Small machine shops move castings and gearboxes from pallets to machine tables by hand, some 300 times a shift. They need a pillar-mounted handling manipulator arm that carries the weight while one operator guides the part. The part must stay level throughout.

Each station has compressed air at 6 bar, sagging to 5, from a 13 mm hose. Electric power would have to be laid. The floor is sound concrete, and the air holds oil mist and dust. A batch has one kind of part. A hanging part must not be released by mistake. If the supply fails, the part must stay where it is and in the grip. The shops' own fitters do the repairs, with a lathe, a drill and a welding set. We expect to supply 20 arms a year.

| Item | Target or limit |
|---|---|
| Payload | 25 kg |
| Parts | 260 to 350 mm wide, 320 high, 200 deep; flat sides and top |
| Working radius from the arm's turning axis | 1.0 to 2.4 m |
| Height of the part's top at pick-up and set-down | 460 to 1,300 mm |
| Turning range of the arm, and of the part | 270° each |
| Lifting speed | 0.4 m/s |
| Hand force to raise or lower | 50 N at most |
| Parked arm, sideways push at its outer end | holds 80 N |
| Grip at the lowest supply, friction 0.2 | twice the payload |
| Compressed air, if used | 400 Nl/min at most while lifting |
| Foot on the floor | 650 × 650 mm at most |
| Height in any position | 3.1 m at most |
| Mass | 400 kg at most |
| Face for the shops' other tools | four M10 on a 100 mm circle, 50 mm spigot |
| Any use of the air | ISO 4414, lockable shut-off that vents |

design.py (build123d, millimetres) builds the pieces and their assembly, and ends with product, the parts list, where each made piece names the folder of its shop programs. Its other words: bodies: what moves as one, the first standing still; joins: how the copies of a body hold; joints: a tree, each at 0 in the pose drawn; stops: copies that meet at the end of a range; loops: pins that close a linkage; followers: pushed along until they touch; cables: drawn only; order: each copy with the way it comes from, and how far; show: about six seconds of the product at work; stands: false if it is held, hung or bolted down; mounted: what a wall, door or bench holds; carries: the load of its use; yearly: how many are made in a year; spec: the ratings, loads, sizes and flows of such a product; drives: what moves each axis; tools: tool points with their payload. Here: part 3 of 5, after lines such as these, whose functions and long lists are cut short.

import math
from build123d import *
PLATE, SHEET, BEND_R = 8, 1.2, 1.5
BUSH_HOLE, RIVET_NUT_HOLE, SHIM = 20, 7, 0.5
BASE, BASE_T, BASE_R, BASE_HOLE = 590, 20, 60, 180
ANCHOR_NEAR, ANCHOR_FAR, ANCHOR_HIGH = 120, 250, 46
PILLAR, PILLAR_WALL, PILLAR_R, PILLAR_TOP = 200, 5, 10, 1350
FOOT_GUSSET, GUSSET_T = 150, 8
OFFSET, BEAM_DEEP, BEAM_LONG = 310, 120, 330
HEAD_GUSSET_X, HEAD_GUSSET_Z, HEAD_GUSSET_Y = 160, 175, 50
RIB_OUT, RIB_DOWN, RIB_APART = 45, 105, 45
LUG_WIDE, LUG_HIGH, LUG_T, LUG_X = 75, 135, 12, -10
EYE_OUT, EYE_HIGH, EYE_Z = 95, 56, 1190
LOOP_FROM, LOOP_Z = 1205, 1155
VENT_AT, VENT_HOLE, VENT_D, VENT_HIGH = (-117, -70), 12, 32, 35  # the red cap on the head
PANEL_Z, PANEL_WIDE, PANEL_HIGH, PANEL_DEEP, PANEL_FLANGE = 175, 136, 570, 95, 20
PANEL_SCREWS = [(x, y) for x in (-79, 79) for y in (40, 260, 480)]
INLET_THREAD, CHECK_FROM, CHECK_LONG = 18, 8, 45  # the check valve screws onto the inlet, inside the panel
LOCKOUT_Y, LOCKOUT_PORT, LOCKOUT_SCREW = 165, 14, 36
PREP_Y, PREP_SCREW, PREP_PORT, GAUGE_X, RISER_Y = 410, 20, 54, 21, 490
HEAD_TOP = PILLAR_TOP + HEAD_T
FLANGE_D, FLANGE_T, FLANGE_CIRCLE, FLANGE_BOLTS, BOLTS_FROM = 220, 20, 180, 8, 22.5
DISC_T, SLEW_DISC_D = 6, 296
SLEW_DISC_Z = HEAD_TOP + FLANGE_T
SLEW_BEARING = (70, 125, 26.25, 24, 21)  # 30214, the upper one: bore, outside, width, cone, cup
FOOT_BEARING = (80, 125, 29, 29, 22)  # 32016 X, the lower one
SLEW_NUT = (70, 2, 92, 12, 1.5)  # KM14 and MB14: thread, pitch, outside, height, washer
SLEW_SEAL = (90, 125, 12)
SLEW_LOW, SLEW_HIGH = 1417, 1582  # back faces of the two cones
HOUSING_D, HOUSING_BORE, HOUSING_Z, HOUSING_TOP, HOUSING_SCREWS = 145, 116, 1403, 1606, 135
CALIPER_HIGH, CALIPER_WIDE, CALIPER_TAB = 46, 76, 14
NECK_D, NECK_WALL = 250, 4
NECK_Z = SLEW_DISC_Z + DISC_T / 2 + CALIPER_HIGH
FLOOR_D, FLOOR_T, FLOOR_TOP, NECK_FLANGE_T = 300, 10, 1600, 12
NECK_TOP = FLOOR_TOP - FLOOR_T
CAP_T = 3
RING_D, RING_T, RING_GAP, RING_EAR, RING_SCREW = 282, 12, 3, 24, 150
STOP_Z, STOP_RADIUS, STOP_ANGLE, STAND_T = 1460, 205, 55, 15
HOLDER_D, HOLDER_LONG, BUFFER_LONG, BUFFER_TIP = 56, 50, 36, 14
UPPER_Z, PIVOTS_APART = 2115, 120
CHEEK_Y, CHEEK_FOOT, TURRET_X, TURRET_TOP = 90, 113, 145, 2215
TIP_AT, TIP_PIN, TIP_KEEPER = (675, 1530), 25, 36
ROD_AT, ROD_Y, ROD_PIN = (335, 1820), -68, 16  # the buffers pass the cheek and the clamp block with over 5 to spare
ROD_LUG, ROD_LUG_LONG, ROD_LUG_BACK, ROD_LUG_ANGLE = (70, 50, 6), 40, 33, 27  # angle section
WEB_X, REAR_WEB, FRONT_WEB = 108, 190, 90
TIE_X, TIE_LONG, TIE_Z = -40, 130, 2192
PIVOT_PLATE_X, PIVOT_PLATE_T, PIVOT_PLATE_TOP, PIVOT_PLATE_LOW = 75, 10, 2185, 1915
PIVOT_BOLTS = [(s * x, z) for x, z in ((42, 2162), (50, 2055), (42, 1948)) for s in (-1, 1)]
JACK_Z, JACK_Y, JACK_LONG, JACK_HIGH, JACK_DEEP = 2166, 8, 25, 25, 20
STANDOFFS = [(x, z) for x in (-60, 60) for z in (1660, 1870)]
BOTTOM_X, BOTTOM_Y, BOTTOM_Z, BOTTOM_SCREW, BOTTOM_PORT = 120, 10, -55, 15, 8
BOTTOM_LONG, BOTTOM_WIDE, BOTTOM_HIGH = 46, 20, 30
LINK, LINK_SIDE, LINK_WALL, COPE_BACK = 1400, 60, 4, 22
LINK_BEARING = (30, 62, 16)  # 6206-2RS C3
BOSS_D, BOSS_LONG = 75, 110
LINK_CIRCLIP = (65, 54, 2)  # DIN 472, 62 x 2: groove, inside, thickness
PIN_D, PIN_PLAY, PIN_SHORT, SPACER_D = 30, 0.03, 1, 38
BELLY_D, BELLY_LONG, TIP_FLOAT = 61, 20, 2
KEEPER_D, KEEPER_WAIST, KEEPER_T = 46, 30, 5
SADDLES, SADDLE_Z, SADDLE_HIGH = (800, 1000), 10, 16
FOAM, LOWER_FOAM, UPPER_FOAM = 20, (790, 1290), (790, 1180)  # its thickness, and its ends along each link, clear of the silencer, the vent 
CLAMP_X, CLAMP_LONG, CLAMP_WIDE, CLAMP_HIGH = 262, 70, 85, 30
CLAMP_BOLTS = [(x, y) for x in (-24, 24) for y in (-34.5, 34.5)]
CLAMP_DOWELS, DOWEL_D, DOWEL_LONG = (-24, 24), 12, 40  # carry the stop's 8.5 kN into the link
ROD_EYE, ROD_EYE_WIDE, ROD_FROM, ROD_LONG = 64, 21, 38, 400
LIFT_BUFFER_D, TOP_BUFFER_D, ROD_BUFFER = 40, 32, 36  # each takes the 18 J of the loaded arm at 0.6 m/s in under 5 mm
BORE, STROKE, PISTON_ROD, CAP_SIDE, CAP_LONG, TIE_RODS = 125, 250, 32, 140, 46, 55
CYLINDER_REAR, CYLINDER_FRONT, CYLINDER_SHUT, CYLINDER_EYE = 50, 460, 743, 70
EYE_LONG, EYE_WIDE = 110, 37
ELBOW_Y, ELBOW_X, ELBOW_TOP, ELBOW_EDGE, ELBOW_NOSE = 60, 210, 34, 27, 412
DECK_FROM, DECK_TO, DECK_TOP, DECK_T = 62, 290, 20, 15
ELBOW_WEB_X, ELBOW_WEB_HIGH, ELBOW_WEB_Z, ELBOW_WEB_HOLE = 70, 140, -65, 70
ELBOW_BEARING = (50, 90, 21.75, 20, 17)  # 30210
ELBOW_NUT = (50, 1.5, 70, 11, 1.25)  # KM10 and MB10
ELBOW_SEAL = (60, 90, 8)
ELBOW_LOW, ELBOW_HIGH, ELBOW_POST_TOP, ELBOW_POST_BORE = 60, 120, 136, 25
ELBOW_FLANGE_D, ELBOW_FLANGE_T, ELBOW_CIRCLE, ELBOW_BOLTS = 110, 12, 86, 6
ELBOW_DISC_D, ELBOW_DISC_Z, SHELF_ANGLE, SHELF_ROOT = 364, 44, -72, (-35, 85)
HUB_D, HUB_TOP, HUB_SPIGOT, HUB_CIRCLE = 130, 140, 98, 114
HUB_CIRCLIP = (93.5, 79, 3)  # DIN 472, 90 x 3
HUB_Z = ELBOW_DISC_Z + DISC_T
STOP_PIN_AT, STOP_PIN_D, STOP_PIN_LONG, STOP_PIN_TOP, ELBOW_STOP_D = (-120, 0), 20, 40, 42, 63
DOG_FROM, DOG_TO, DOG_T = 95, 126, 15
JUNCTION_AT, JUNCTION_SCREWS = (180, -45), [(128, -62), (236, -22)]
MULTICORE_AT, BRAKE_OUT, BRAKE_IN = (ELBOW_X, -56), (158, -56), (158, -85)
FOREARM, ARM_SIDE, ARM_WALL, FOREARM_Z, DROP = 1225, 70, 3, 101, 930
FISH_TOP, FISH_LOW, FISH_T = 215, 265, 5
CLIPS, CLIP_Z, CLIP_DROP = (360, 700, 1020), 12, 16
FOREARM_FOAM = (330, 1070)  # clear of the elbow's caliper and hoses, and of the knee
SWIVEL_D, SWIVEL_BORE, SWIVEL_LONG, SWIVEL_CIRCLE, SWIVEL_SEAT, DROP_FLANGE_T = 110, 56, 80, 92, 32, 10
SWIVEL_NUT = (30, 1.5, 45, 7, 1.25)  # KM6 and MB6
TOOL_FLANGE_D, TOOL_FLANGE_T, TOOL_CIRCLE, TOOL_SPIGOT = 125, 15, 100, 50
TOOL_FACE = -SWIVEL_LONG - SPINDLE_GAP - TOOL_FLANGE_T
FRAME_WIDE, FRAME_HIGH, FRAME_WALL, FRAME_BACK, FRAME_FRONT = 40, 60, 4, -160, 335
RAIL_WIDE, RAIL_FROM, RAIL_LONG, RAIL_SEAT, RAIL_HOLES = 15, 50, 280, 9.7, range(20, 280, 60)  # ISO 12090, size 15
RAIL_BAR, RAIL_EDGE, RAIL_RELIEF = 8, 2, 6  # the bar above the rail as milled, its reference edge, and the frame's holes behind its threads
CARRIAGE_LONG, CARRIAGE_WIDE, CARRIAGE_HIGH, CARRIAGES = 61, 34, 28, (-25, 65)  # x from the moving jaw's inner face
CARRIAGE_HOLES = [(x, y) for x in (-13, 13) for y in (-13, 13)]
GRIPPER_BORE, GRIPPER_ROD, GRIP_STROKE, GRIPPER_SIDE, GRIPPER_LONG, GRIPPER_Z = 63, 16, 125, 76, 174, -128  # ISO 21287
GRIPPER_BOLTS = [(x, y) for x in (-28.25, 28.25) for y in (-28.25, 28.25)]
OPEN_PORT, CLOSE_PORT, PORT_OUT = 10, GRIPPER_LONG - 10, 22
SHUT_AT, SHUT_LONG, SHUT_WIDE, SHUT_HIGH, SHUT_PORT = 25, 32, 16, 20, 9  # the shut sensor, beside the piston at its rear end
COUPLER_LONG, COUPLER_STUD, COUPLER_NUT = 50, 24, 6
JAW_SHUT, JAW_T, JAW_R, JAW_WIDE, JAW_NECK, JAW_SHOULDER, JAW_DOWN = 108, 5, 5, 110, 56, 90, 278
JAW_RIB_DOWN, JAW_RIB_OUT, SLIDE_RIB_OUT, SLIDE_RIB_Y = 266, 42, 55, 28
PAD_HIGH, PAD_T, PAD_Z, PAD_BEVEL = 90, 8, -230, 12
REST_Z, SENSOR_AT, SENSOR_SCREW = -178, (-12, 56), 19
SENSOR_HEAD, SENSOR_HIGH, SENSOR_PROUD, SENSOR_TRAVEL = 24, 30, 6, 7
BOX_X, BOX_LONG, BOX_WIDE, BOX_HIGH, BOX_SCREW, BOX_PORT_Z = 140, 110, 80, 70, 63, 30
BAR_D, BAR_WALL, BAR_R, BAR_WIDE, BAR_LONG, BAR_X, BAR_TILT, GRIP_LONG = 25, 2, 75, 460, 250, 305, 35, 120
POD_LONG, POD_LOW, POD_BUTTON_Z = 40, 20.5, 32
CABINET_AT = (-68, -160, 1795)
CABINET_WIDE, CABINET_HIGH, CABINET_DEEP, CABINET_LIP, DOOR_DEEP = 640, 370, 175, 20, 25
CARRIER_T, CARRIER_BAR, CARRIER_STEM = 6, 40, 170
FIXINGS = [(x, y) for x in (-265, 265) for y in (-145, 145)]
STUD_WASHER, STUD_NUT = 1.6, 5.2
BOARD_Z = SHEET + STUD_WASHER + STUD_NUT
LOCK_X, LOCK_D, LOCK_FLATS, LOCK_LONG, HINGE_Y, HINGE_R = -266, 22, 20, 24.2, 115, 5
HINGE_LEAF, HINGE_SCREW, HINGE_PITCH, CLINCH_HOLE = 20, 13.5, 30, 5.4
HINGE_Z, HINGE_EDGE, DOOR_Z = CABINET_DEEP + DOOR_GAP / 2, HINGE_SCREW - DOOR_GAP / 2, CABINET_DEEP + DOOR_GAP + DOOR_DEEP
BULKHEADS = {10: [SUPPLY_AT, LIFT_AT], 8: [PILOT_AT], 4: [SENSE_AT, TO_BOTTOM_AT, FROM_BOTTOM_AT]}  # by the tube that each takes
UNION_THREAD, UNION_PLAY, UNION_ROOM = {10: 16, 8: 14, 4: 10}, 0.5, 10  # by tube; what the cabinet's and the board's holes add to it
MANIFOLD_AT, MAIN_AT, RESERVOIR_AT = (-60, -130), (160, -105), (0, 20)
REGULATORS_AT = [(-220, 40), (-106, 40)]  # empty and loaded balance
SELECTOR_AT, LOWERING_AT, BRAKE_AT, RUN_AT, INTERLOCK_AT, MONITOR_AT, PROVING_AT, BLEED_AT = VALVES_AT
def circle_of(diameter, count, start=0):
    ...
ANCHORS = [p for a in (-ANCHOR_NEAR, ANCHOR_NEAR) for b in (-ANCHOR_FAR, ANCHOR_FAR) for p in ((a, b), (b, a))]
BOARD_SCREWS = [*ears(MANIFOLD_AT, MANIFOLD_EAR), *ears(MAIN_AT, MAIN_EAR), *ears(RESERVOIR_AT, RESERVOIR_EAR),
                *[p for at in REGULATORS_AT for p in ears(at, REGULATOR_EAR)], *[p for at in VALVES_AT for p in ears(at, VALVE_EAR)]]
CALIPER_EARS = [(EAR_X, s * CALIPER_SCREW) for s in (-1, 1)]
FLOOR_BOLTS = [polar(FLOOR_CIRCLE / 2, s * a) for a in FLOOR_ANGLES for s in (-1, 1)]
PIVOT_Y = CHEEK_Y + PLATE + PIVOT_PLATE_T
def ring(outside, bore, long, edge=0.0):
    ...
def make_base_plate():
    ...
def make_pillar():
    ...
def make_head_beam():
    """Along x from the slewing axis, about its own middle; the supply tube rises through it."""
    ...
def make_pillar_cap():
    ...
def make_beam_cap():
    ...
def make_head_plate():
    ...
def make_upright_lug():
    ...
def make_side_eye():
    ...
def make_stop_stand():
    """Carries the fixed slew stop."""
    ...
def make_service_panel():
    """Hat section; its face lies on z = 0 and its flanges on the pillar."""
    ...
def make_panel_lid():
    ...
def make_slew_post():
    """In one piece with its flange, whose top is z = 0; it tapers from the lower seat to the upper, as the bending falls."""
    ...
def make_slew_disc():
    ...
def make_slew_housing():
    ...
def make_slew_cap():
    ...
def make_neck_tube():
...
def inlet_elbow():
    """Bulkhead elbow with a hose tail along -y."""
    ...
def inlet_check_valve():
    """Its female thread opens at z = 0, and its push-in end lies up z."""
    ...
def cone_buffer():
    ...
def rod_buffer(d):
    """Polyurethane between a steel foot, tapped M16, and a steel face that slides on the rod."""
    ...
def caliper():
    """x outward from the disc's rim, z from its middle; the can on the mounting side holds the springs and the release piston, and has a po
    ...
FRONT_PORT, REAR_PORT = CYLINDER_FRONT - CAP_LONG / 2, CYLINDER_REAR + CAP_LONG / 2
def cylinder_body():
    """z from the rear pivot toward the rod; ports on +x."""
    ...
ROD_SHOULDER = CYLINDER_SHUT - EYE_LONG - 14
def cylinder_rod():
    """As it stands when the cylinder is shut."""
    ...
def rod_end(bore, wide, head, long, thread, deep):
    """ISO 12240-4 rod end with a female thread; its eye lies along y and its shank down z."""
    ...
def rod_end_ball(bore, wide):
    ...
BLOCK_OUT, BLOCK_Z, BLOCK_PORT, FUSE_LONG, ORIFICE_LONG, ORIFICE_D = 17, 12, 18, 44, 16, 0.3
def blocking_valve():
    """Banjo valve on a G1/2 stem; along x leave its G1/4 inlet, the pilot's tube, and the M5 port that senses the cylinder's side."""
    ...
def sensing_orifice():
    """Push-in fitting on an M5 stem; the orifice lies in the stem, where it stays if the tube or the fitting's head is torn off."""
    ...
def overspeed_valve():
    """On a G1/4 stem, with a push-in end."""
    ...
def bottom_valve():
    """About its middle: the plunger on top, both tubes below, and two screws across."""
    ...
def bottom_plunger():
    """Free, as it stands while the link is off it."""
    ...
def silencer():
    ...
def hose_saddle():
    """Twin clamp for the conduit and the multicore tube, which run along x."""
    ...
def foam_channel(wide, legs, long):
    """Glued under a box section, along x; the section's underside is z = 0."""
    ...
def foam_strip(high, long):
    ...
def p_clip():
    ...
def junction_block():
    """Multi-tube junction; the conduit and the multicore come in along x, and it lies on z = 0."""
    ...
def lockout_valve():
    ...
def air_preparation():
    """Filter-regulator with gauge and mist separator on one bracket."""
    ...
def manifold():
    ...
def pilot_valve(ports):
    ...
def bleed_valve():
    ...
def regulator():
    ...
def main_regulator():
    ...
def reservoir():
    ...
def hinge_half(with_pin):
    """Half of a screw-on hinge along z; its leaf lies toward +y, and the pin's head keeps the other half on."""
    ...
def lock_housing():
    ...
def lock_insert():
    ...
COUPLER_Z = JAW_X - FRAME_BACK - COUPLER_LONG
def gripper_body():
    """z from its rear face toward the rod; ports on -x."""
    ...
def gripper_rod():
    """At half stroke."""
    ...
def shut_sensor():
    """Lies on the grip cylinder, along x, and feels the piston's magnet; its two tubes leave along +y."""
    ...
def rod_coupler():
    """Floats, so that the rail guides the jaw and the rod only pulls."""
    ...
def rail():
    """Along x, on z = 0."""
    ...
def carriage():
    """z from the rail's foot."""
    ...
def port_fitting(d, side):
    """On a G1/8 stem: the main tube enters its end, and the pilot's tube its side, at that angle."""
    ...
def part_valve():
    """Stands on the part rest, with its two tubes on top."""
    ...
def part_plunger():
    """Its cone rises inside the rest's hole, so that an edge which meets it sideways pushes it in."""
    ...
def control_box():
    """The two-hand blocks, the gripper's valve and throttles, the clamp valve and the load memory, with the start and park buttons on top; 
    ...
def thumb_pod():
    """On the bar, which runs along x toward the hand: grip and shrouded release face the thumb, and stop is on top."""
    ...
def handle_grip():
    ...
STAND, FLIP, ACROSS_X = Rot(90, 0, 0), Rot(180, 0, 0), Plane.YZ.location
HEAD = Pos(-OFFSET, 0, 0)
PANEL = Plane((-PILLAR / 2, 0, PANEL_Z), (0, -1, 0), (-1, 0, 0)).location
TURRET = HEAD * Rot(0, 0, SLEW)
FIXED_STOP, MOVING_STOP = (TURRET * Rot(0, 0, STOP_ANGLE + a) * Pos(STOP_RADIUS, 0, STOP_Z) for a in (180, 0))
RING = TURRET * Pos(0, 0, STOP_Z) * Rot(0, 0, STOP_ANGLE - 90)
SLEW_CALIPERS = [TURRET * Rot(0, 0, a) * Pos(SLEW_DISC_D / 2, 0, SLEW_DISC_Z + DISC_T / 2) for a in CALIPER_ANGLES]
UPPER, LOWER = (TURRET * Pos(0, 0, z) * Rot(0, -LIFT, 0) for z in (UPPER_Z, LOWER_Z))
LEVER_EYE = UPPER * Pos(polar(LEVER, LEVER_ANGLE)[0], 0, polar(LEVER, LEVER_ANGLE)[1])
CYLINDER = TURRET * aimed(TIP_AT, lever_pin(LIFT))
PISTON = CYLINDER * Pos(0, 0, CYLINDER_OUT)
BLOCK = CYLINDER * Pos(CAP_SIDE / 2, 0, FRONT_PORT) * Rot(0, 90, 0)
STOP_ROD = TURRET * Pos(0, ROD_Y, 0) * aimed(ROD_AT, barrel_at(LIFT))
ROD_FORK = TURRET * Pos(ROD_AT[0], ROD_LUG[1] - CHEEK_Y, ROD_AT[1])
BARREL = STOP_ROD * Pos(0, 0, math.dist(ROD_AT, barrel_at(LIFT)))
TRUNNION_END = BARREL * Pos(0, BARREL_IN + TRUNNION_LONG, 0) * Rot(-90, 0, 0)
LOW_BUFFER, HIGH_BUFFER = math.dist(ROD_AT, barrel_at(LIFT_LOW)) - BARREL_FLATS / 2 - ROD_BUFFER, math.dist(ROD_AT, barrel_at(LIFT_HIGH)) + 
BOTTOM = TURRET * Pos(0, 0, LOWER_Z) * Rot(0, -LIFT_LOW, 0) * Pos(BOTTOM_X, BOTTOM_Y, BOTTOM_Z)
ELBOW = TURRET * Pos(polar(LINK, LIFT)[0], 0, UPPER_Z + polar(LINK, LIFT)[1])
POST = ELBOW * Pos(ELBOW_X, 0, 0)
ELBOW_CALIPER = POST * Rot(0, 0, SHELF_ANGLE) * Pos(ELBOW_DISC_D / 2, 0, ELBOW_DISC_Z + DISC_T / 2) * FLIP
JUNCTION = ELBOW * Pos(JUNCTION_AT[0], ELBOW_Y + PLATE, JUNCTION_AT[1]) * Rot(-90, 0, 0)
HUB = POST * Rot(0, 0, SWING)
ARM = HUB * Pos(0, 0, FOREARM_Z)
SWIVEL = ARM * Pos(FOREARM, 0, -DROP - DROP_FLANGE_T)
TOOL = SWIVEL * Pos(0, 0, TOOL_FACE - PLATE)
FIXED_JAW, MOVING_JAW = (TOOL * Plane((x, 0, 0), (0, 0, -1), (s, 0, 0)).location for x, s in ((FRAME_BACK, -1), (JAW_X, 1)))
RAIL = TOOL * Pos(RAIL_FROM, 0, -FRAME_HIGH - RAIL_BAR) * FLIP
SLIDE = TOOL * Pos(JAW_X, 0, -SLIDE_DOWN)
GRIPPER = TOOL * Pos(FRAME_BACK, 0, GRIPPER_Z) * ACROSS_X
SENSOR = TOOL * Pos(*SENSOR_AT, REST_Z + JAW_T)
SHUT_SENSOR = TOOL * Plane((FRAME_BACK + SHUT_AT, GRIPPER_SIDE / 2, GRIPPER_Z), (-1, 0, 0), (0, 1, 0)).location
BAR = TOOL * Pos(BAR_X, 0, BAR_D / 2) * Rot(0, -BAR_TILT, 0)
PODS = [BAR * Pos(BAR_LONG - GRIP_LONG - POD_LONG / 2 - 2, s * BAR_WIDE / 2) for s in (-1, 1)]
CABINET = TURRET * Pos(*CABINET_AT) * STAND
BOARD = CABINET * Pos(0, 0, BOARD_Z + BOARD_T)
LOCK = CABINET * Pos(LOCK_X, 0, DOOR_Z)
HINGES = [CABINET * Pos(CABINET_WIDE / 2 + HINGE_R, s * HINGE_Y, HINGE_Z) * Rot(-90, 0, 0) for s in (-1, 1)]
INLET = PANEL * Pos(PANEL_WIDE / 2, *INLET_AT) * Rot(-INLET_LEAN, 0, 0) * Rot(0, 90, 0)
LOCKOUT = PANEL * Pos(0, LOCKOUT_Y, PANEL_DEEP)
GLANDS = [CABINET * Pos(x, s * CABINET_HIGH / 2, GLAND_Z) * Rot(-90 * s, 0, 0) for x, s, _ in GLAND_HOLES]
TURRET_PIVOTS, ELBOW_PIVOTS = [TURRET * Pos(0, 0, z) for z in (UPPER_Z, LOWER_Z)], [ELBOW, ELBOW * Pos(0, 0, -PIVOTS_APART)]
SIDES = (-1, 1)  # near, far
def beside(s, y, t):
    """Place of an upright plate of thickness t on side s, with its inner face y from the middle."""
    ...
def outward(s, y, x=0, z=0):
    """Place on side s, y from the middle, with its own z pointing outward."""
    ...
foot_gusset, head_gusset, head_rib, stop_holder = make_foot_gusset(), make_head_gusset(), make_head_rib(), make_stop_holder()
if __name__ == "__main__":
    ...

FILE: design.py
    cheek, jack_block, pivot_plate, keeper, tip_keeper, pin_cap = make_cheek(), make_jack_block(), make_pivot_plate(), make_keeper(), make_tip_keeper(), make_pin_cap()
    boss, lever, turret_pin, elbow_pin, fish_plate, jaw_pad = make_link_boss(), make_lever(), make_turret_pin(), make_elbow_pin(), make_fish_plate(), make_jaw_pad()
    bearing_spacer, turret_spacer, elbow_spacer, lever_spacer, tip_spacer = make_bearing_spacer(), make_turret_spacer(), make_elbow_spacer(), make_lever_spacer(), make_tip_spacer()
    standoff, rod_spacer, slide_rib = make_standoff(), make_rod_spacer(), make_slide_rib()
    inner, outer, bush, thin_bush, brake, buffer = ball_bearing_inner(), ball_bearing_outer(), hose_bush(PILLAR_WALL), hose_bush(CAP_T), caliper(), cone_buffer()
    flange_bolt, pivot_bolt, pin_screw, board_screw = cap_screw(12, 40), hex_bolt(10, 30), button_screw(10, 20), cap_screw(4, 10)
    corner = (PILLAR / 2 - PILLAR_R) * math.sqrt(2) + PILLAR_R
    beam_end, beam_low = -PILLAR / 2 - BEAM_LONG, PILLAR_TOP - BEAM_DEEP
    lower_bearing, upper_bearing = HEAD * Pos(0, 0, SLEW_LOW), HEAD * Pos(0, 0, SLEW_HIGH) * FLIP
    elbow_bearings = [POST * Pos(0, 0, ELBOW_LOW), POST * Pos(0, 0, ELBOW_HIGH) * FLIP]
    link_bearings = [p * outward(s, BOSS_LONG / 2 - LINK_BEARING[2]) for p in TURRET_PIVOTS + ELBOW_PIVOTS for s in SIDES]
    swivel_bearings = [SWIVEL * Pos(0, 0, z) for z in (-SWIVEL_LONG, -SWIVEL_SEAT)]
    jacks = [TURRET * Pos(0, s * (CHEEK_Y + PLATE + JACK_Y), JACK_Z) * Rot(0, 90 * e, 0) for s in SIDES for e in (-1, 1)]
    bulkheads = {size: [CABINET * Pos(*at) * FLIP for at in places] for size, places in BULKHEADS.items()}
    unions = {size: gland(thread, size + 0.2) for size, thread in UNION_THREAD.items()}
    block_screws = [BOTTOM * outward(1, CHEEK_Y + PLATE - BOTTOM_Y, s * BOTTOM_SCREW) for s in SIDES]
    hinge_holes = [CABINET * Pos(CABINET_WIDE / 2, y, HINGE_Z + s * HINGE_SCREW) * ACROSS_X for s in SIDES for y in HINGE_HOLES]
    calipers = [SLEW_CALIPERS[0], ELBOW_CALIPER, SLEW_CALIPERS[1]]
    saddles = [UPPER * outward(-1, LINK_SIDE / 2, x, SADDLE_Z) for x in SADDLES]
    clips = [ARM * Pos(x, -ARM_SIDE / 2, CLIP_Z - CLIP_DROP) * STAND for x in CLIPS]

    assembly = Compound(children=[
        # pillar
        make_base_plate(),  # Base plate-1
        Pos(0, 0, BASE_T) * make_pillar(),  # Pillar-1
        *[Rot(0, 0, 45 + 90 * k) * Pos(corner, GUSSET_T / 2, BASE_T) * STAND * foot_gusset for k in range(4)],  # Foot gusset
        Pos(0, 0, PILLAR_TOP - PILLAR_WALL) * make_pillar_cap(),  # Pillar cap-1
        HEAD * Pos(0, 0, PILLAR_TOP - BEAM_DEEP / 2) * make_head_beam(),  # Head beam-1
        Pos(beam_end, 0, PILLAR_TOP - BEAM_DEEP / 2) * ACROSS_X * make_beam_cap(),  # Beam cap-1
        HEAD * Pos(0, 0, PILLAR_TOP) * make_head_plate(),  # Head plate-1
        *[Pos(-PILLAR / 2, s * HEAD_GUSSET_Y + GUSSET_T / 2, beam_low) * STAND * Rot(0, 0, 180) * head_gusset for s in SIDES],  # Head gusset
        *[at * Pos(0, 0, PILLAR_TOP) * Rot(0, 0, a) * Pos(0, e * RIB_APART - PLATE / 2, 0) * Rot(-90, 0, 0) * head_rib for at, a in ((HEAD * Pos(0, -PILLAR / 2), -90), (HEAD * Pos(0, PILLAR / 2), 90), (Pos(beam_end, 0), 180)) for e in (-1, 1)],  # Head rib
        Pos(LUG_X, LUG_T / 2, PILLAR_TOP) * STAND * make_upright_lug(),  # Upright lug-1
        Pos(PILLAR / 2, GUSSET_T / 2, EYE_Z) * STAND * make_side_eye(),  # Side eye-1
        Pos(*VENT_AT, PILLAR_TOP) * vent_cap(),  # Vent cap-1
        FIXED_STOP * Pos(0, 0, HEAD_TOP - STOP_Z) * Rot(0, 0, -90) * Pos(0, STAND_T / 2, 0) * STAND * make_stop_stand(),  # Stop stand-1
        *[at * STAND * stop_holder for at in (FIXED_STOP, MOVING_STOP)],  # Stop holder
        *[at * STAND * Pos(0, 0, HOLDER_LONG) * buffer for at in (FIXED_STOP, MOVING_STOP)],  # Slew buffer
        *[Pos(x, y, 0) * FLIP * stud(20, ANCHOR_HIGH) for x, y in ANCHORS],  # Anchor stud
        *[Pos(x, y, BASE_T) * ring(37, 21, 3) for x, y in ANCHORS],  # Anchor washer
        *[Pos(x, y, BASE_T + 3) * nut(20, 18) for x, y in ANCHORS],  # Anchor nut
        # air service
        PANEL * Pos(0, 0, PANEL_DEEP) * Rot(0, 180, 0) * make_service_panel(),  # Service panel-1
        PANEL * Pos(0, PANEL_HIGH, 0) * STAND * make_panel_lid(),  # Panel lid-1
        *[PANEL * Pos(x, y, SHEET) * button_screw(5, 8) for x, y in PANEL_SCREWS],  # Panel screw
        INLET * inlet_elbow(),  # Inlet elbow-1
        INLET * Pos(0, 0, -CHECK_FROM) * FLIP * inlet_check_valve(),  # Inlet check valve-1
        LOCKOUT * lockout_valve(),  # Lockout valve-1
        *[LOCKOUT * Pos(s * LOCKOUT_SCREW, 0, 4) * cap_screw(5, 12) for s in SIDES],  # Lockout screw
        *[LOCKOUT * Pos(s * LOCKOUT_SCREW, 0, -SHEET) * FLIP * nylon_nut(5, 4.7, 6.2) for s in SIDES],  # Lockout nut
        PANEL * Pos(0, PREP_Y, 0) * air_preparation(),  # Air preparation set-1
        *[PANEL * Pos(s * PREP_SCREW, PREP_Y + 75, 3) * cap_screw(5, 8) for s in SIDES],  # Filter screw
        PANEL * Pos(-PREP_PORT, RISER_Y, 0) * bush,  # Hose bush-1
        HEAD * Pos(0, 0, beam_low) * FLIP * bush,  # Hose bush-2
        HEAD * Pos(0, 0, PILLAR_TOP) * bush,  # Hose bush-3
        HEAD * Pos(0, 0, HOUSING_TOP + CAP_T) * thin_bush,  # Thin bush-1
        HUB * Pos(0, 0, HUB_TOP + CAP_T) * thin_bush,  # Thin bush-2
        ARM * Pos(FOREARM, 0, ARM_SIDE / 2) * thin_bush,  # Thin bush-3
        PANEL * Pos(0, LOOP_FROM - PANEL_Z, 0) * bush,  # Hose bush-4
        # slewing joint
        HEAD * Pos(0, 0, SLEW_DISC_Z) * make_slew_post(),  # Slew post-1
        HEAD * Pos(0, 0, SLEW_DISC_Z) * make_slew_disc(),  # Slew disc-1
        *[HEAD * Pos(x, y, SLEW_DISC_Z + DISC_T) * flange_bolt for x, y in circle_of(FLANGE_CIRCLE, FLANGE_BOLTS, BOLTS_FROM)],  # Flange bolt
        lower_bearing * cone(FOOT_BEARING),  # Lower slew cone-1
        lower_bearing * cup(FOOT_BEARING),  # Lower slew cup-1
        upper_bearing * cone(SLEW_BEARING),  # Slew cone-1
        upper_bearing * cup(SLEW_BEARING),  # Slew cup-1
        HEAD * Pos(0, 0, HOUSING_Z + 1) * lip_seal(SLEW_SEAL),  # Slew seal-1
        HEAD * Pos(0, 0, SLEW_HIGH) * tab_washer(SLEW_NUT),  # Slew tab washer-1
        HEAD * Pos(0, 0, SLEW_HIGH + SLEW_NUT[4]) * locknut(SLEW_NUT),  # Slew locknut-1
        TURRET * Pos(0, 0, HOUSING_Z) * make_slew_housing(),  # Slew housing-1
        TURRET * Pos(0, 0, HOUSING_TOP) * make_slew_cap(),  # Slew cap-1
        *[TURRET * Pos(x, y, HOUSING_TOP + CAP_T) * button_screw(5, 10) for x, y in circle_of(HOUSING_SCREWS, 4, 45)],  # Slew cap screw
        TURRET * Pos(0, 0, NECK_Z) * make_neck_ring(),  # Neck ring-1
        TURRET * Pos(0, 0, NECK_Z + PLATE) * make_neck_tube(),  # Neck tube-1
        TURRET * Pos(0, 0, NECK_TOP - NECK_FLANGE_T) * make_neck_flange(),  # Neck flange-1
        RING * outward(1, NECK_D / 2) * make_stop_key(),  # Stop key-1
        RING * Pos(0, 0, -RING_T / 2) * make_stop_ring(),  # Stop ring-1
        RING * Pos(0, 0, -RING_T / 2) * Rot(0, 0, 180) * make_stop_strap(),  # Stop strap-1

        *[RING * outward(-1, RING_EAR, s * RING_SCREW) * cap_screw(6, 40) for s in SIDES],  # Ring screw
        *[at * brake for at in calipers],  # Brake caliper
        *[at * Pos(*ear, CALIPER_HIGH + PLATE) * cap_screw(8, 20) for at in calipers for ear in CALIPER_EARS],  # Caliper screw
        # turret
        TURRET * Pos(0, 0, NECK_TOP) * make_turret_floor(),  # Turret floor-1
        *[TURRET * Pos(x, y, FLOOR_TOP) * cap_screw(10, 25) for x, y in FLOOR_BOLTS],  # Floor screw
        *[TURRET * beside(s, CHEEK_Y, PLATE) * cheek for s in SIDES],  # Cheek
        ROD_FORK * Rot(0, -ROD_LUG_ANGLE, 0) * FLIP * Pos(-ROD_LUG_BACK, 0) * make_rod_lug(),  # Rod lug-1
        TURRET * Pos(-WEB_X + PLATE / 2, 0, FLOOR_TOP + REAR_WEB / 2) * Rot(0, -90, 0) * make_rear_web(),  # Rear web-1
        TURRET * Pos(WEB_X + PLATE / 2, 0, FLOOR_TOP + FRONT_WEB / 2) * Rot(0, -90, 0) * make_front_web(),  # Front web-1
        TURRET * Pos(TIE_X, 0, TIE_Z) * make_top_tie(),  # Top tie-1
        *[TURRET * outward(s, CHEEK_Y + PLATE, e * (TURRET_X - JACK_LONG / 2), JACK_Z) * jack_block for s in SIDES for e in (-1, 1)],  # Jack block
        *[at * Pos(0, 0, PIVOT_PLATE_X + 100) * hex_bolt(10, 100) for at in jacks],  # Jack screw
        *[at * Pos(0, 0, TURRET_X) * nut(10, 8.4) for at in jacks],  # Jack nut
        *[TURRET * beside(s, CHEEK_Y + PLATE, PIVOT_PLATE_T) * pivot_plate for s in SIDES],  # Pivot plate
        *[TURRET * outward(s, PIVOT_Y, x, z) * ring(20, 10.5, 2) for s in SIDES for x, z in PIVOT_BOLTS],  # Pivot plate washer
        *[TURRET * outward(s, PIVOT_Y + 2, x, z) * pivot_bolt for s in SIDES for x, z in PIVOT_BOLTS],  # Pivot plate bolt
        *[TURRET * outward(s, CHEEK_Y, x, z) * FLIP * nut(10, 8.4) for s in SIDES for x, z in PIVOT_BOLTS],  # Pivot plate nut
        # links
        UPPER * make_upper_link(),  # Upper link-1
        LOWER * make_lower_link(),  # Lower link-1
        *[at * STAND * boss for at in TURRET_PIVOTS + ELBOW_PIVOTS],  # Link boss
        *[UPPER * beside(s, LINK_SIDE / 2, PLATE) * lever for s in SIDES],  # Lever
        *[at * FLIP * circlip(LINK_CIRCLIP) for at in link_bearings],  # Link circlip
        *[at * inner for at in link_bearings + swivel_bearings],  # Inner ring
        *[at * outer for at in link_bearings + swivel_bearings],  # Outer ring
        *[at * STAND * bearing_spacer for at in TURRET_PIVOTS + ELBOW_PIVOTS],  # Bearing spacer
        *[at * outward(s, BOSS_LONG / 2) * turret_spacer for at in TURRET_PIVOTS for s in SIDES],  # Turret spacer
        *[at * outward(s, BOSS_LONG / 2) * elbow_spacer for at in ELBOW_PIVOTS for s in SIDES],  # Elbow spacer
        *[at * outward(s, y - SHIM) * ring(42, PIN_D + 0.1, SHIM) for pivots, y in ((TURRET_PIVOTS, CHEEK_Y + PLATE), (ELBOW_PIVOTS, ELBOW_Y)) for at in pivots for s in SIDES],  # Pivot shim
        *[at * STAND * turret_pin for at in TURRET_PIVOTS],  # Turret pin
        *[at * STAND * elbow_pin for at in ELBOW_PIVOTS],  # Elbow pin
        *[at * outward(s, y, 0, -PIVOTS_APART / 2) * keeper for at, y in ((TURRET_PIVOTS[0], PIVOT_Y), (ELBOW, ELBOW_Y + PLATE)) for s in SIDES],  # Keeper
        *[at * outward(s, y + KEEPER_T, 0, -PIVOTS_APART / 2) * button_screw(6, 12) for at, y in ((TURRET_PIVOTS[0], PIVOT_Y), (ELBOW, ELBOW_Y + PLATE)) for s in SIDES],  # Keeper screw
        *[at * outward(s, PIVOT_Y + KEEPER_T) * pin_screw for s in SIDES for at in TURRET_PIVOTS],  # Pin screw
        *[at * outward(s, ELBOW_Y + PLATE + KEEPER_T) * pin_screw for s in SIDES for at in ELBOW_PIVOTS],  # Pin screw
        *[CYLINDER * outward(s, CHEEK_Y + PLATE + KEEPER_T) * pin_screw for s in SIDES],  # Pin screw
        *[LEVER_EYE * outward(s, LINK_SIDE / 2 + PLATE + KEEPER_T) * pin_screw for s in SIDES],  # Pin screw
        TRUNNION_END * Pos(0, 0, KEEPER_T) * pin_screw,  # Pin screw-13
        *[at * rivet_nut() for at in saddles + clips],  # Rivet nut
        *[at * hose_saddle() for at in saddles],  # Hose saddle
        LOWER * Pos(LOWER_FOAM[0], 0, -LINK_SIDE / 2) * foam_channel(LINK_SIDE, 50, LOWER_FOAM[1] - LOWER_FOAM[0]),  # Lower link pad-1
        UPPER * Pos(UPPER_FOAM[0], LINK_SIDE / 2, 0) * foam_strip(50, UPPER_FOAM[1] - UPPER_FOAM[0]),  # Upper link pad-1
        *[at * Pos(0, 0, 27) * cap_screw(5, 40) for at in saddles],  # Saddle screw
        # lift cylinder
        CYLINDER * cylinder_body(),  # Lift cylinder-1
        PISTON * cylinder_rod(),  # Piston rod-1
        PISTON * Pos(0, 0, ROD_SHOULDER + 0.5) * nut(27, 13.5),  # Piston rod nut-1
        PISTON * Pos(0, 0, CYLINDER_SHUT) * rod_end(PIN_D, EYE_WIDE, 70, EYE_LONG, 27, 51),  # Piston rod eye-1
        LEVER_EYE * STAND * rod_end_ball(PIN_D, EYE_WIDE),  # Piston rod ball-1
        BLOCK * blocking_valve(),  # Blocking valve-1
        BLOCK * Pos(BLOCK_OUT, 0, BLOCK_Z) * ACROSS_X * overspeed_valve(),  # Overspeed valve-1
        BLOCK * Pos(BLOCK_OUT, -BLOCK_PORT, BLOCK_Z) * ACROSS_X * sensing_orifice(),  # Sensing orifice-1
        CYLINDER * Pos(CAP_SIDE / 2, 0, REAR_PORT) * Rot(0, 90, 0) * silencer(),  # Silencer-1
        CYLINDER * STAND * make_tip_pin(),  # Tip pin-1
        *[CYLINDER * outward(s, CYLINDER_EYE / 2 + TIP_FLOAT / 4) * tip_spacer for s in SIDES],  # Tip spacer
        *[TURRET * outward(s, CHEEK_Y + PLATE, *TIP_AT) * tip_keeper for s in SIDES],  # Tip keeper
        *[TURRET * outward(s, CHEEK_Y + PLATE + KEEPER_T, TIP_AT[0] + TIP_KEEPER, TIP_AT[1]) * button_screw(6, 12) for s in SIDES],  # Tip keeper screw
        LEVER_EYE * STAND * make_lever_pin(),  # Lever pin-1
        *[LEVER_EYE * outward(s, EYE_WIDE / 2) * lever_spacer for s in SIDES],  # Lever spacer
        *[LEVER_EYE * outward(s, LINK_SIDE / 2 + PLATE) * pin_cap for s in SIDES],  # Pin cap
        TRUNNION_END * pin_cap,  # Pin cap-3
        # height stop
        LOWER * Pos(CLAMP_X, 0, LINK_SIDE / 2) * make_clamp_block(),  # Clamp block-1
        *[LOWER * Pos(CLAMP_X + x, 0, LINK_SIDE / 2 + CLAMP_HIGH - DOWEL_LONG) * dowel(DOWEL_D, DOWEL_LONG) for x in CLAMP_DOWELS],  # Clamp dowel
        LOWER * Pos(CLAMP_X, 0, -LINK_SIDE / 2 - PLATE) * make_clamp_plate(),  # Clamp plate-1
        *[LOWER * Pos(CLAMP_X + x, y, -LINK_SIDE / 2 - PLATE) * FLIP * cap_screw(8, 90) for x, y in CLAMP_BOLTS],  # Clamp screw
        BARREL * STAND * Rot(0, 0, 90) * make_stop_barrel(),  # Stop barrel-1
        STOP_ROD * Rot(0, 180, 0) * rod_end(16, ROD_EYE_WIDE, 42, ROD_EYE, 16, 28),  # Stop rod eye-1
        STOP_ROD * STAND * rod_end_ball(16, ROD_EYE_WIDE),  # Stop rod ball-1
        STOP_ROD * Pos(0, 0, ROD_FROM + ROD_LONG) * stud(16, ROD_LONG),  # Stop rod-1
        STOP_ROD * Pos(0, 0, LOW_BUFFER) * rod_buffer(LIFT_BUFFER_D),  # Lift buffer-1
        STOP_ROD * Pos(0, 0, HIGH_BUFFER) * FLIP * rod_buffer(TOP_BUFFER_D),  # Top buffer-1
        *[STOP_ROD * Pos(0, 0, z) * nut(16, 8) for z in (ROD_EYE, LOW_BUFFER - 8, HIGH_BUFFER)],  # Stop rod nut
        STOP_ROD * Pos(0, 0, ROD_FROM + ROD_LONG - 12) * dome_nut(),  # Stop rod cap-1
        *[STOP_ROD * outward(s, ROD_EYE_WIDE / 2) * rod_spacer for s in SIDES],  # Rod spacer
        ROD_FORK * STAND * make_rod_pin(),  # Rod pin-1
        TURRET * outward(-1, CHEEK_Y + PLATE, *ROD_AT) * ring(21, 8.4, 4),  # Rod pin washer-1
        TURRET * outward(-1, CHEEK_Y + PLATE + 4, *ROD_AT) * hex_bolt(8, 20),  # Rod pin screw-1
        BOTTOM * outward(1, BOTTOM_WIDE / 2) * make_bottom_valve_block(),  # Bottom valve block-1
        BOTTOM * bottom_valve(),  # Bottom valve-1
        BOTTOM * bottom_plunger(),  # Bottom plunger-1
        *[BOTTOM * outward(-1, BOTTOM_WIDE / 2, s * BOTTOM_SCREW) * cap_screw(4, 30) for s in SIDES],  # Bottom valve screw
        *[at * ring(16, 8.4, 1.6) for at in block_screws],  # Valve block washer
        *[at * Pos(0, 0, 1.6) * cap_screw(8, 25) for at in block_screws],  # Valve block screw
        # elbow
        ELBOW * beside(-1, ELBOW_Y, PLATE) * make_near_elbow_side(),  # Near elbow side-1
        ELBOW * beside(1, ELBOW_Y, PLATE) * make_far_elbow_side(),  # Far elbow side-1
        POST * Pos(0, 0, DECK_TOP - DECK_T) * make_elbow_deck(),  # Elbow deck-1
        ELBOW * Pos(ELBOW_WEB_X + PLATE / 2, 0, ELBOW_WEB_Z) * Rot(0, -90, 0) * make_elbow_web(),  # Elbow web-1
        POST * Pos(0, 0, ELBOW_DISC_Z + DISC_T / 2 - CALIPER_HIGH - PLATE) * Rot(0, 0, SHELF_ANGLE) * make_caliper_shelf(),  # Caliper shelf-1
        POST * make_elbow_post(),  # Elbow post-1
        *[POST * Pos(x, y, DECK_TOP - DECK_T - ELBOW_FLANGE_T) * FLIP * cap_screw(10, 25) for x, y in circle_of(ELBOW_CIRCLE, ELBOW_BOLTS)],  # Post screw
        POST * Pos(*STOP_PIN_AT, STOP_PIN_TOP - STOP_PIN_LONG) * dowel(STOP_PIN_D, STOP_PIN_LONG),  # Elbow stop pin-1
        POST * Pos(*STOP_PIN_AT, DECK_TOP) * ring(ELBOW_STOP_D, STOP_PIN_D - 0.5, STOP_PIN_TOP - DECK_TOP, 0.5),  # Elbow stop-1
        *[at * cone(ELBOW_BEARING) for at in elbow_bearings],  # Elbow cone
        *[at * cup(ELBOW_BEARING) for at in elbow_bearings],  # Elbow cup
        *[at * Pos(0, 0, ELBOW_BEARING[2]) * circlip(HUB_CIRCLIP) for at in elbow_bearings],  # Hub circlip
        POST * Pos(0, 0, HUB_Z - 2) * lip_seal(ELBOW_SEAL),  # Elbow seal-1
        POST * Pos(0, 0, ELBOW_HIGH) * tab_washer(ELBOW_NUT),  # Elbow tab washer-1
        POST * Pos(0, 0, ELBOW_HIGH + ELBOW_NUT[4]) * locknut(ELBOW_NUT),  # Elbow locknut-1
        ELBOW * outward(-1, ELBOW_Y + PLATE, *BRAKE_IN) * grommet(),  # Tube grommet-1
        JUNCTION * junction_block(),  # Junction block-1
        *[ELBOW * outward(1, ELBOW_Y + PLATE + 44, x, z) * cap_screw(5, 50) for x, z in JUNCTION_SCREWS],  # Junction screw
        # forearm
        HUB * make_elbow_hub(),  # Elbow hub-1
        HUB * Pos(0, 0, ELBOW_DISC_Z) * make_elbow_disc(),  # Elbow disc-1
        *[HUB * Pos(x, y, ELBOW_DISC_Z) * FLIP * cap_screw(8, 20) for x, y in circle_of(HUB_CIRCLE, 6, 30)],  # Disc screw
        HUB * Pos(0, 0, ELBOW_DISC_Z - DOG_T) * make_elbow_dog(),  # Elbow dog-1
        HUB * Pos(0, 0, HUB_TOP) * make_hub_cap(),  # Hub cap-1
        *[HUB * Pos(x, y, HUB_TOP + CAP_T) * button_screw(5, 10) for x, y in circle_of(HUB_CIRCLE, 3, 60)],  # Hub cap screw
        ARM * make_forearm(),  # Forearm-1
        *[ARM * beside(s, ARM_SIDE / 2, FISH_T) * fish_plate for s in SIDES],  # Fish plate
        ARM * Pos(FOREARM, 0, 0) * make_drop_arm(),  # Drop arm-1
        ARM * Pos(FOREARM - ARM_SIDE / 2, FISH_T / 2, -ARM_SIDE / 2) * STAND * Rot(0, 0, 180) * make_knee_gusset(),  # Knee gusset-1
        *[at * p_clip() for at in clips],  # Hose clip
        *[at * Pos(0, 0, 2) * button_screw(5, 12) for at in clips],  # Clip screw
        ARM * Pos(FOREARM_FOAM[0], 0, -ARM_SIDE / 2) * foam_channel(ARM_SIDE, 20, FOREARM_FOAM[1] - FOREARM_FOAM[0]),  # Forearm pad-1
        # swivel
        SWIVEL * make_drop_flange(),  # Drop flange-1
        SWIVEL * make_swivel_housing(),  # Swivel housing-1
        *[SWIVEL * Pos(x, y, DROP_FLANGE_T) * cap_screw(8, 25) for x, y in circle_of(SWIVEL_CIRCLE, 4)],  # Swivel screw
        SWIVEL * Pos(-SWIVEL_CIRCLE / 2, 0, -SWIVEL_LONG) * FLIP * cap_screw(8, 12),  # Stop screw-1
        SWIVEL * Pos(SWIVEL_CIRCLE / 2, 0, TOOL_FACE + TOOL_FLANGE_T) * cap_screw(8, 12),  # Stop screw-2
        SWIVEL * make_spindle(),  # Spindle-1
        SWIVEL * Pos(0, 0, LINK_BEARING[2] - SWIVEL_LONG) * make_swivel_spacer(),  # Swivel spacer-1
        SWIVEL * Pos(0, 0, SPINDLE_CONE) * tab_washer(SWIVEL_NUT),  # Swivel tab washer-1
        SWIVEL * Pos(0, 0, SPINDLE_CONE + SWIVEL_NUT[4]) * locknut(SWIVEL_NUT),  # Swivel locknut-1
        # tool
        TOOL * make_tool_plate(),  # Tool plate-1
        *[TOOL * Pos(x, y) * FLIP * cap_screw(10, 20) for x, y in circle_of(TOOL_CIRCLE, 4, 45)],  # Tool screw
        TOOL * make_tool_frame(),  # Tool frame-1
        TOOL * hose_bush(FRAME_WALL),  # Frame bush-1
        TOOL * Pos(FRAME_FRONT - PILLAR_WALL, 0, -FRAME_HIGH / 2) * ACROSS_X * make_frame_cap(),  # Frame cap-1
        FIXED_JAW * make_fixed_jaw(),  # Fixed jaw-1
        TOOL * Pos(FRAME_BACK - JAW_T, JAW_T / 2) * Rot(0, 0, 180) * Rot(-90, 0, 0) * make_jaw_rib(),  # Jaw rib-1
        TOOL * Pos(0, 0, REST_Z) * make_part_rest(),  # Part rest-1
        BAR * make_handlebar(),  # Handlebar-1
        *[at * make_hand_guard() for at in (BAR * FLIP, BAR)],  # Hand guard
        *[BAR * Pos(BAR_LONG, s * BAR_WIDE / 2) * ACROSS_X * handle_grip() for s in SIDES],  # Handle grip
        *[at * thumb_pod() for at in PODS],  # Thumb pod
        *[at * Pos(0, 0, -POD_LOW) * FLIP * set_screw() for at in PODS],  # Pod screw
        TOOL * Pos(BOX_X, 0) * control_box(),  # Control box-1
        *[TOOL * Pos(BOX_X + s * BOX_SCREW, 0, 5) * cap_screw(5, 12) for s in SIDES],  # Box screw
        GRIPPER * gripper_body(),  # Grip cylinder-1
        GRIPPER * gripper_rod(),  # Grip rod-1
        *[GRIPPER * Pos(x, y, -JAW_T) * FLIP * cap_screw(8, 20) for x, y in GRIPPER_BOLTS],  # Grip cylinder screw
        TOOL * outward(-1, GRIPPER_SIDE / 2, FRAME_BACK + OPEN_PORT, GRIPPER_Z) * port_fitting(13, 0),  # Grip tee-1
        TOOL * outward(-1, GRIPPER_SIDE / 2, FRAME_BACK + CLOSE_PORT, GRIPPER_Z) * port_fitting(17, 180),  # Grip check valve-1
        SHUT_SENSOR * shut_sensor(),  # Shut sensor-1
        SHUT_SENSOR * Pos(0, 0, SHUT_HIGH) * cap_screw(4, 25),  # Shut sensor screw-1
        GRIPPER * Pos(0, 0, COUPLER_Z - COUPLER_NUT) * nut(12, COUPLER_NUT),  # Grip rod nut-1
        GRIPPER * Pos(0, 0, COUPLER_Z) * rod_coupler(),  # Rod coupler-1
        GRIPPER * Pos(0, 0, COUPLER_Z + COUPLER_LONG + JAW_T) * nut(12, 10.8),  # Coupler nut-1
        SENSOR * part_valve(),  # Part valve-1
        SENSOR * part_plunger(),  # Part plunger-1
        *[SENSOR * Pos(s * SENSOR_SCREW, 0, SENSOR_HIGH) * cap_screw(4, 35) for s in SIDES],  # Part valve screw
        RAIL * Pos(0, 0, -RAIL_BAR) * make_rail_bar(),  # Rail bar-1
        RAIL * rail(),  # Jaw rail-1
        *[RAIL * Pos(x, 0, RAIL_SEAT) * cap_screw(4, 16) for x in RAIL_HOLES],  # Rail screw
        *[SLIDE * Pos(x, 0, PLATE + CARRIAGE_HIGH) * FLIP * carriage() for x in CARRIAGES],  # Jaw carriage
        SLIDE * make_slide_plate(),  # Slide plate-1
        *[SLIDE * Pos(at + x, y) * FLIP * cap_screw(4, 12) for at in CARRIAGES for x, y in CARRIAGE_HOLES],  # Carriage screw
        MOVING_JAW * make_moving_jaw(),  # Moving jaw-1
        *[SLIDE * Pos(JAW_T, s * SLIDE_RIB_Y - JAW_T / 2) * Rot(-90, 0, 0) * slide_rib for s in SIDES],  # Slide rib
        *[at * Pos(-PAD_Z, 0) * Rot(-90, 0, 0) * jaw_pad for at in (FIXED_JAW, MOVING_JAW)],  # Jaw pad
        # cabinet
        CABINET * Pos(0, 0, -CARRIER_T) * make_carrier(),  # Carrier-1
        *[TURRET * outward(1, CABINET_AT[1] + CARRIER_T, x, z) * standoff for x, z in STANDOFFS],  # Standoff
        *[TURRET * outward(1, -CHEEK_Y, x, z) * cap_screw(8, 20) for x, z in STANDOFFS],  # Standoff screw
        CABINET * make_cabinet(),  # Cabinet-1
        CABINET * Pos(0, CABINET_HIGH / 2, 0) * STAND * make_cabinet_top(),  # Cabinet top-1
        CABINET * Pos(0, SHEET - CABINET_HIGH / 2, 0) * STAND * make_cabinet_bottom(),  # Cabinet bottom-1
        *[CABINET * Pos(x, y, -CARRIER_T) * FLIP * hex_bolt(6, 30) for x, y in FIXINGS],  # Cabinet screw
        *[CABINET * Pos(x, y, SHEET) * ring(12, 6.4, STUD_WASHER) for x, y in FIXINGS],  # Cabinet washer
        *[CABINET * Pos(x, y, SHEET + STUD_WASHER) * nut(6, STUD_NUT) for x, y in FIXINGS],  # Cabinet nut
        CABINET * Pos(0, 0, BOARD_Z) * make_valve_board(),  # Valve board-1
        *[BOARD * Pos(x, y) * nylon_nut(6, 5.2, 7) for x, y in FIXINGS],  # Board nut
        BOARD * Pos(*MANIFOLD_AT) * manifold(),  # Manifold-1
        BOARD * Pos(*MAIN_AT) * main_regulator(),  # Main regulator-1
        BOARD * Pos(*RESERVOIR_AT) * reservoir(),  # Reservoir-1
        *[BOARD * Pos(*at) * regulator() for at in REGULATORS_AT],  # Balance regulator
        BOARD * Pos(*SELECTOR_AT) * pilot_valve(5),  # Selector valve-1
        BOARD * Pos(*LOWERING_AT) * pilot_valve(4),  # Lowering valve-1
        BOARD * Pos(*BRAKE_AT) * pilot_valve(4),  # Brake valve-1
        BOARD * Pos(*RUN_AT) * pilot_valve(4),  # Run valve-1
        BOARD * Pos(*INTERLOCK_AT) * pilot_valve(4),  # Interlock valve-1
        BOARD * Pos(*MONITOR_AT) * pilot_valve(2),  # Monitor valve-1
        BOARD * Pos(*PROVING_AT) * pilot_valve(3),  # Proving valve-1
        BOARD * Pos(*BLEED_AT) * bleed_valve(),  # Bleed valve-1
        *[BOARD * Pos(x, y, 4) * board_screw for x, y in BOARD_SCREWS],  # Valve screw
        *[at * unions[10] for at in bulkheads[10]],  # Bulkhead union
        *[at * unions[8] for at in bulkheads[8]],  # Pilot union
        *[at * unions[4] for at in bulkheads[4]],  # Signal union
        *[at * Pos(0, 0, -SHEET) * FLIP * nut(UNION_THREAD[10], 5, 20) for at in bulkheads[10] + [INLET]],  # Bulkhead nut
        *[at * Pos(0, 0, -SHEET) * FLIP * nut(UNION_THREAD[8], 4, 17) for at in bulkheads[8]],  # Pilot union nut
        *[at * Pos(0, 0, -SHEET) * FLIP * nut(UNION_THREAD[4], 3, 13) for at in bulkheads[4]],  # Signal union nut
        GLANDS[0] * gland(32, 22.4),  # Conduit gland-1
        GLANDS[0] * Pos(0, 0, -SHEET) * FLIP * nut(32, 6),  # Conduit gland nut-1
        *[at * gland(20, 14.4) for at in GLANDS[1:]],  # Hose gland
        *[at * Pos(0, 0, -SHEET) * FLIP * nut(20, 6, 26) for at in GLANDS[1:]],  # Hose gland nut
        *[at * Pos(0, 0, -25) * hinge_half(True) for at in HINGES],  # Hinge pin half
        *[at * Pos(0, 0, 25) * FLIP * hinge_half(False) for at in HINGES],  # Hinge eye half
        *[at * Pos(0, 0, -SHEET) * FLIP * clinch_nut() for at in hinge_holes],  # Hinge nut
        *[at * Pos(0, 0, HINGE_R - 0.12) * countersunk_screw() for at in hinge_holes],  # Hinge screw
        CABINET * Pos(0, 0, DOOR_Z) * FLIP * make_door(),  # Door-1
        LOCK * lock_housing(),  # Lock housing-1
        LOCK * lock_insert(),  # Lock insert-1
        LOCK * Pos(0, 0, -SHEET) * FLIP * nut(LOCK_D, 5),  # Lock nut-1
        LOCK * Pos(0, 0, -LOCK_LONG - 3 - CAP_T) * make_lock_cam(),  # Lock cam-1
        LOCK * Pos(0, 0, -LOCK_LONG - 3 - CAP_T) * FLIP * button_screw(5, 8),  # Cam screw-1
    ])


# The product

def n(name, *numbers):
    """Names of copies: n("Cheek") the first, n("Cheek", 2) the first two, n("Cheek", 3, 4) the third to the fourth."""
    first, last = (1, 1) if not numbers else (1, numbers[0]) if len(numbers) == 1 else numbers
    return [f"{name}-{k}" for k in range(first, last + 1)]


def at(frame, x=0, y=0, z=0):
    return [round(v, 3) for v in (frame * Pos(x, y, z)).position]


def way(frame, x=0, y=0, z=0):
    return [round(v, 6) for v in ((frame * Pos(x, y, z)).position - frame.position).normalized()]


YELLOW, GREY, DARK, ZINC, ALU, BLACK = "#d8b000 paint", "#9a9d9c paint", "#55534a paint", "zinc steel", "aluminium", "black plastic"
S355, S235, DC01, CUTTING, ALLOY = "structural steel S355", "mild steel S235", "steel DC01", "free-cutting steel 11SMnPb30", "alloy steel 42CrMo4"


def made(material, finish, *names):
    return {name: {"folder": name.lower().replace(" ", "_"), "material": material, "finish": finish} for name in names}


def standard(size, *names, **more):
    return {name: {"bought": size, **more} for name in names}


def unit(what, grams, finish, material, *threads):
    return {"bought": what, "grams": grams, "finish": finish, "material": material, **({"threads": list(threads)} if threads else {})}


def male(d, pitch, start, end, x=0, y=0):
    return {"male": True, "d": d, "pitch": pitch, "from": [x, y, start], "to": [x, y, end]}


def female(d, pitch, start, end, x=0, y=0):
    return {**male(d, pitch, start, end, x, y), "male": False}


LIFT_UNIT = "pneumatic cylinder ISO 15552, 125 bore, 250 stroke, low friction, long rod, rear eye, 10 bar"
GRIP_UNIT = "compact pneumatic cylinder ISO 21287, 63 bore, 125 stroke, long rod, magnetic piston, 10 bar"
PART_UNIT = "3/2 valve with a conical plunger, spring return, switches at 2 of 7 mm, 10 bar"
BOTTOM_UNIT = "3/2 plunger valve, normally open, shuts and vents at 2 of 8 mm, spring return, 10 bar"

BALL_BEARING, HINGE_UNIT = "deep groove ball bearing 6206-2RS C3", "screw-on hinge 50 with a riveted pin"
LARGE_EYE, SMALL_EYE = "spherical rod end ISO 12240-4, 30 bore, M27 x 2", "spherical rod end ISO 12240-4, 16 bore, M16"
PIECES = {
    **made(S355, YELLOW, "Base plate", "Pillar", "Foot gusset", "Pillar cap", "Head beam", "Beam cap", "Head plate", "Head gusset", "Head rib", "Upright lug", "Side eye", "Stop stand", "Stop holder",
           "Slew housing", "Neck ring", "Neck tube", "Neck flange", "Turret floor", "Stop key", "Stop ring", "Stop strap", "Cheek", "Rod lug", "Rear web", "Front web", "Top tie", "Jack block", "Upper link", "Lower link",
           "Link boss", "Lever", "Near elbow side", "Far elbow side", "Elbow deck", "Elbow web", "Caliper shelf", "Elbow hub", "Forearm", "Fish plate", "Drop arm", "Knee gusset", "Drop flange",
           "Hub cap", "Slew cap", "Tip keeper", "Clamp plate", "Tool plate", "Tool frame", "Rail bar", "Frame cap", "Jaw rib", "Part rest", "Slide plate", "Slide rib"),
    **made(S235, YELLOW, "Fixed jaw", "Moving jaw", "Handlebar", "Hand guard"),
    **made("steel C45", YELLOW, "Slew post"),
    **made(S355, ZINC, "Slew disc", "Elbow disc", "Elbow dog", "Pin cap", "Lock cam"),
    **made(S355, "#77797a zinc steel", "Pivot plate", "Keeper"),
    **made(S355, GREY, "Carrier", "Standoff"),
    **made(DC01, GREY, "Cabinet", "Cabinet top", "Cabinet bottom", "Door"),
    **made(DC01, DARK, "Service panel", "Panel lid"),
    **made(ALLOY, "steel", "Turret pin", "Elbow pin", "Lever pin", "Tip pin"),
    **made("steel C45", "blackened steel", "Elbow post", "Spindle"),
    **made(ALLOY, "blackened steel", "Stop barrel", "Rod pin"),
    **made(CUTTING, ZINC, "Turret spacer", "Elbow spacer", "Lever spacer", "Swivel spacer", "Tip spacer", "Rod spacer"),
    **made("aluminium 6061-T6", ALU, "Clamp block", "Bottom valve block", "Swivel housing", "Bearing spacer"),
    **made("aluminium 5052-H32", ALU, "Valve board"),
    **made("rubber NBR", "black rubber", "Jaw pad"),
    **standard("ISO4762 M12x40", "Flange bolt"), **standard("ISO4762 M10x25", "Post screw", "Floor screw"), **standard("ISO4762 M10x20", "Tool screw"),
    **standard("ISO4762 M8x90", "Clamp screw"), **standard("ISO4762 M8x25", "Swivel screw", "Valve block screw"), **standard("ISO4762 M8x20", "Caliper screw", "Standoff screw", "Disc screw", "Grip cylinder screw"),
    **standard("ISO4762 M8x12", "Stop screw"), **standard("ISO4762 M6x40", "Ring screw"), **standard("ISO4026 M6x8", "Pod screw"),
    **standard("ISO4762 M5x50", "Junction screw"), **standard("ISO4762 M5x40", "Saddle screw"), **standard("ISO4762 M5x12", "Lockout screw", "Box screw"), **standard("ISO4762 M5x8", "Filter screw"),
    **standard("ISO4762 M4x35", "Part valve screw"), **standard("ISO4762 M4x30", "Bottom valve screw"), **standard("ISO4762 M4x25", "Shut sensor screw"),
    **standard("ISO4762 M4x16", "Rail screw"), **standard("ISO4762 M4x12", "Carriage screw"), **standard("ISO4762 M4x10", "Valve screw"),
    **standard("ISO7380 M10x20", "Pin screw"), **standard("ISO7380 M6x12", "Keeper screw", "Tip keeper screw"),
    **standard("ISO7380 M5x10", "Slew cap screw", "Hub cap screw"), **standard("ISO7380 M5x12", "Clip screw"), **standard("ISO7380 M5x8", "Panel screw", "Cam screw"),
    **standard("ISO4017 M6x30", "Cabinet screw"), **standard("ISO4017 M8x20", "Rod pin screw"), **standard("ISO4017 M10x100", "Jack screw"), **standard("ISO4017 M10x30", "Pivot plate bolt"),
    **standard("ISO7089 M10", "Pivot plate washer"), **standard("ISO7089 M8", "Valve block washer"), **standard("ISO7089 M6", "Cabinet washer"),
    **standard("ISO2338 12x40", "Clamp dowel"), **standard("ISO2338 20x40", "Elbow stop pin"),
    **standard("ISO4032 M10", "Jack nut", "Pivot plate nut"), **standard("ISO7040 M5", "Lockout nut"), **standard("ISO4035 M16", "Stop rod nut"), **standard("DIN1587 M16", "Stop rod cap"),
    **standard("ISO4032 M6", "Cabinet nut"), **standard("ISO7040 M6", "Board nut"), **standard("ISO4035 M12x1.25", "Grip rod nut"), **standard("ISO4032 M12x1.25", "Coupler nut"),
    "Rod pin washer": unit("thick washer DIN 7349, M8", 9, ZINC, "steel"),
    **standard("ROD M16x400", "Stop rod"), **standard("ISO4032 M20", "Anchor nut", finish="#b89400 paint"), **standard("ISO7089 M20", "Anchor washer", finish="#b89400 paint"),
    "Anchor stud": unit("bonded anchor stud M20 8.8, drawn above the slab", 120, "#b89400 paint", "steel", male(20, 2.5, 0, -ANCHOR_HIGH)),
    "Slew cone": unit("tapered roller bearing 30214", 850, "steel", "steel"), "Slew cup": unit("tapered roller bearing 30214", 400, "steel", "steel"),
    "Lower slew cone": unit("tapered roller bearing 32016 X", 900, "steel", "steel"), "Lower slew cup": unit("tapered roller bearing 32016 X", 370, "steel", "steel"),
    "Elbow cone": unit("tapered roller bearing 30210", 360, "steel", "steel"), "Elbow cup": unit("tapered roller bearing 30210", 180, "steel", "steel"),
    "Inner ring": unit(BALL_BEARING, 60, "steel", "steel"), "Outer ring": unit(BALL_BEARING, 140, "steel", "steel"),
    "Link circlip": {**unit("internal circlip DIN 472, 62 x 2", 12, "blackened steel", "spring steel"), "flexible": True},
    "Hub circlip": {**unit("internal circlip DIN 472, 90 x 3", 36, "blackened steel", "spring steel"), "flexible": True},
    "Slew seal": unit("lip seal 90 x 125 x 12 NBR", 80, "black rubber", "rubber NBR"), "Elbow seal": unit("lip seal 60 x 90 x 8 NBR", 35, "black rubber", "rubber NBR"),
    **{f"{joint} locknut": unit(f"bearing locknut KM{size[0] // 5}", grams, "steel", "steel", female(size[0], size[1], 0, size[3]))
       for joint, size, grams in (("Slew", SLEW_NUT, 240), ("Elbow", ELBOW_NUT, 150), ("Swivel", SWIVEL_NUT, 43))},
    **{f"{joint} tab washer": unit(f"tab washer MB{size[0] // 5}", grams, "steel", "steel") for joint, size, grams in (("Slew", SLEW_NUT, 33), ("Elbow", ELBOW_NUT, 16), ("Swivel", SWIVEL_NUT, 8))},
    "Slew buffer": unit("conical rubber buffer 48 x 36 with M10 stud", 70, "black rubber", "rubber NR", male(10, 1.5, 0, -16)),
    "Elbow stop": unit("polyurethane buffer ring 63 x 22 for a 20 pin, 90 Shore A", 70, "black rubber", "TPU"),
    **{name: unit(f"polyurethane stop buffer {d} x {ROD_BUFFER}, 95 Shore A, with a steel face and a steel foot tapped M16", grams, "#77797a plastic", "steel", female(16, 2, 0, 8))
       for name, d, grams in (("Lift buffer", LIFT_BUFFER_D, 115), ("Top buffer", TOP_BUFFER_D, 65))},
    "Brake caliper": unit("spring-applied floating caliper for a 6 mm disc, brakes with 1200 N, 80 mm piston, released by 4 bar", 1500, DARK, "aluminium",
                          *[female(8, 1.25, CALIPER_HIGH, CALIPER_HIGH - 14, *ear) for ear in CALIPER_EARS]),
    "Lift cylinder": unit(LIFT_UNIT, 6400, "#66696b paint", "aluminium", *[{"male": False, "d": 21, "pitch": 1.814, "from": [CAP_SIDE / 2, 0, z], "to": [CAP_SIDE / 2 - 14, 0, z]} for z in (FRONT_PORT, REAR_PORT)]),
    "Piston rod": unit(LIFT_UNIT, 4200, "chrome", "steel", male(27, 2, ROD_SHOULDER + 54, ROD_SHOULDER)),
    "Piston rod nut": unit("piston rod nut M27 x 2", 90, ZINC, "steel", female(27, 2, 0, 13.5)),
    "Piston rod eye": unit(LARGE_EYE, 900, ZINC, "steel", female(27, 2, -EYE_LONG, 51 - EYE_LONG)), "Piston rod ball": unit(LARGE_EYE, 250, "steel", "steel"),
    "Stop rod eye": unit(SMALL_EYE, 170, ZINC, "steel", female(16, 2, -ROD_EYE, 28 - ROD_EYE)), "Stop rod ball": unit(SMALL_EYE, 40, "steel", "steel"),
    "Blocking valve": unit("air-piloted 2/2 blocking valve, spring shut both ways, with M5 sensing port, banjo G1/2, 10 bar", 240, BLACK, "brass", male(21, 1.814, 0, -12),
                           {"male": False, "d": 13.2, "pitch": 1.337, "from": [BLOCK_OUT, 0, BLOCK_Z], "to": [BLOCK_OUT - 10, 0, BLOCK_Z]},
                           {"male": False, "d": 5, "pitch": 0.8, "from": [BLOCK_OUT, -BLOCK_PORT, BLOCK_Z], "to": [BLOCK_OUT - 7, -BLOCK_PORT, BLOCK_Z]}),
    "Sensing orifice": unit(f"push-in fitting M5 for 4 mm tube, with a {ORIFICE_D} mm orifice in its stem, 10 bar", 5, "nickel", "brass", male(5, 0.8, 0, -5)),
    "Bottom valve": unit(BOTTOM_UNIT, 80, "#3a5f9c paint", "aluminium"), "Bottom plunger": unit(BOTTOM_UNIT, 12, "stainless steel", "stainless steel 303"),
    "Overspeed valve": unit("two-way excess-flow valve G1/4, shuts at 430 Nl/min, 10 bar", 70, "nickel", "brass", male(13.2, 1.337, 0, -8)),
    "Silencer": unit("sintered silencer G1/2", 45, "#4a4436 plastic", "bronze", male(21, 1.814, 0, -12)),
    "Hose saddle": unit("twin hose clamp 22 and 14", 20, BLACK, "PP"), "Hose clip": unit("P-clip 14", 4, BLACK, "PA6"),
    **{name: unit(f"closed-cell NBR foam {shape}, {FOAM} thick, cut to length", grams, "black rubber", "rubber NBR")
       for name, shape, grams in (("Forearm pad", "channel for a 70 box section", 220), ("Lower link pad", "channel for a 60 box section", 200), ("Upper link pad", "strip 50 wide", 39))},
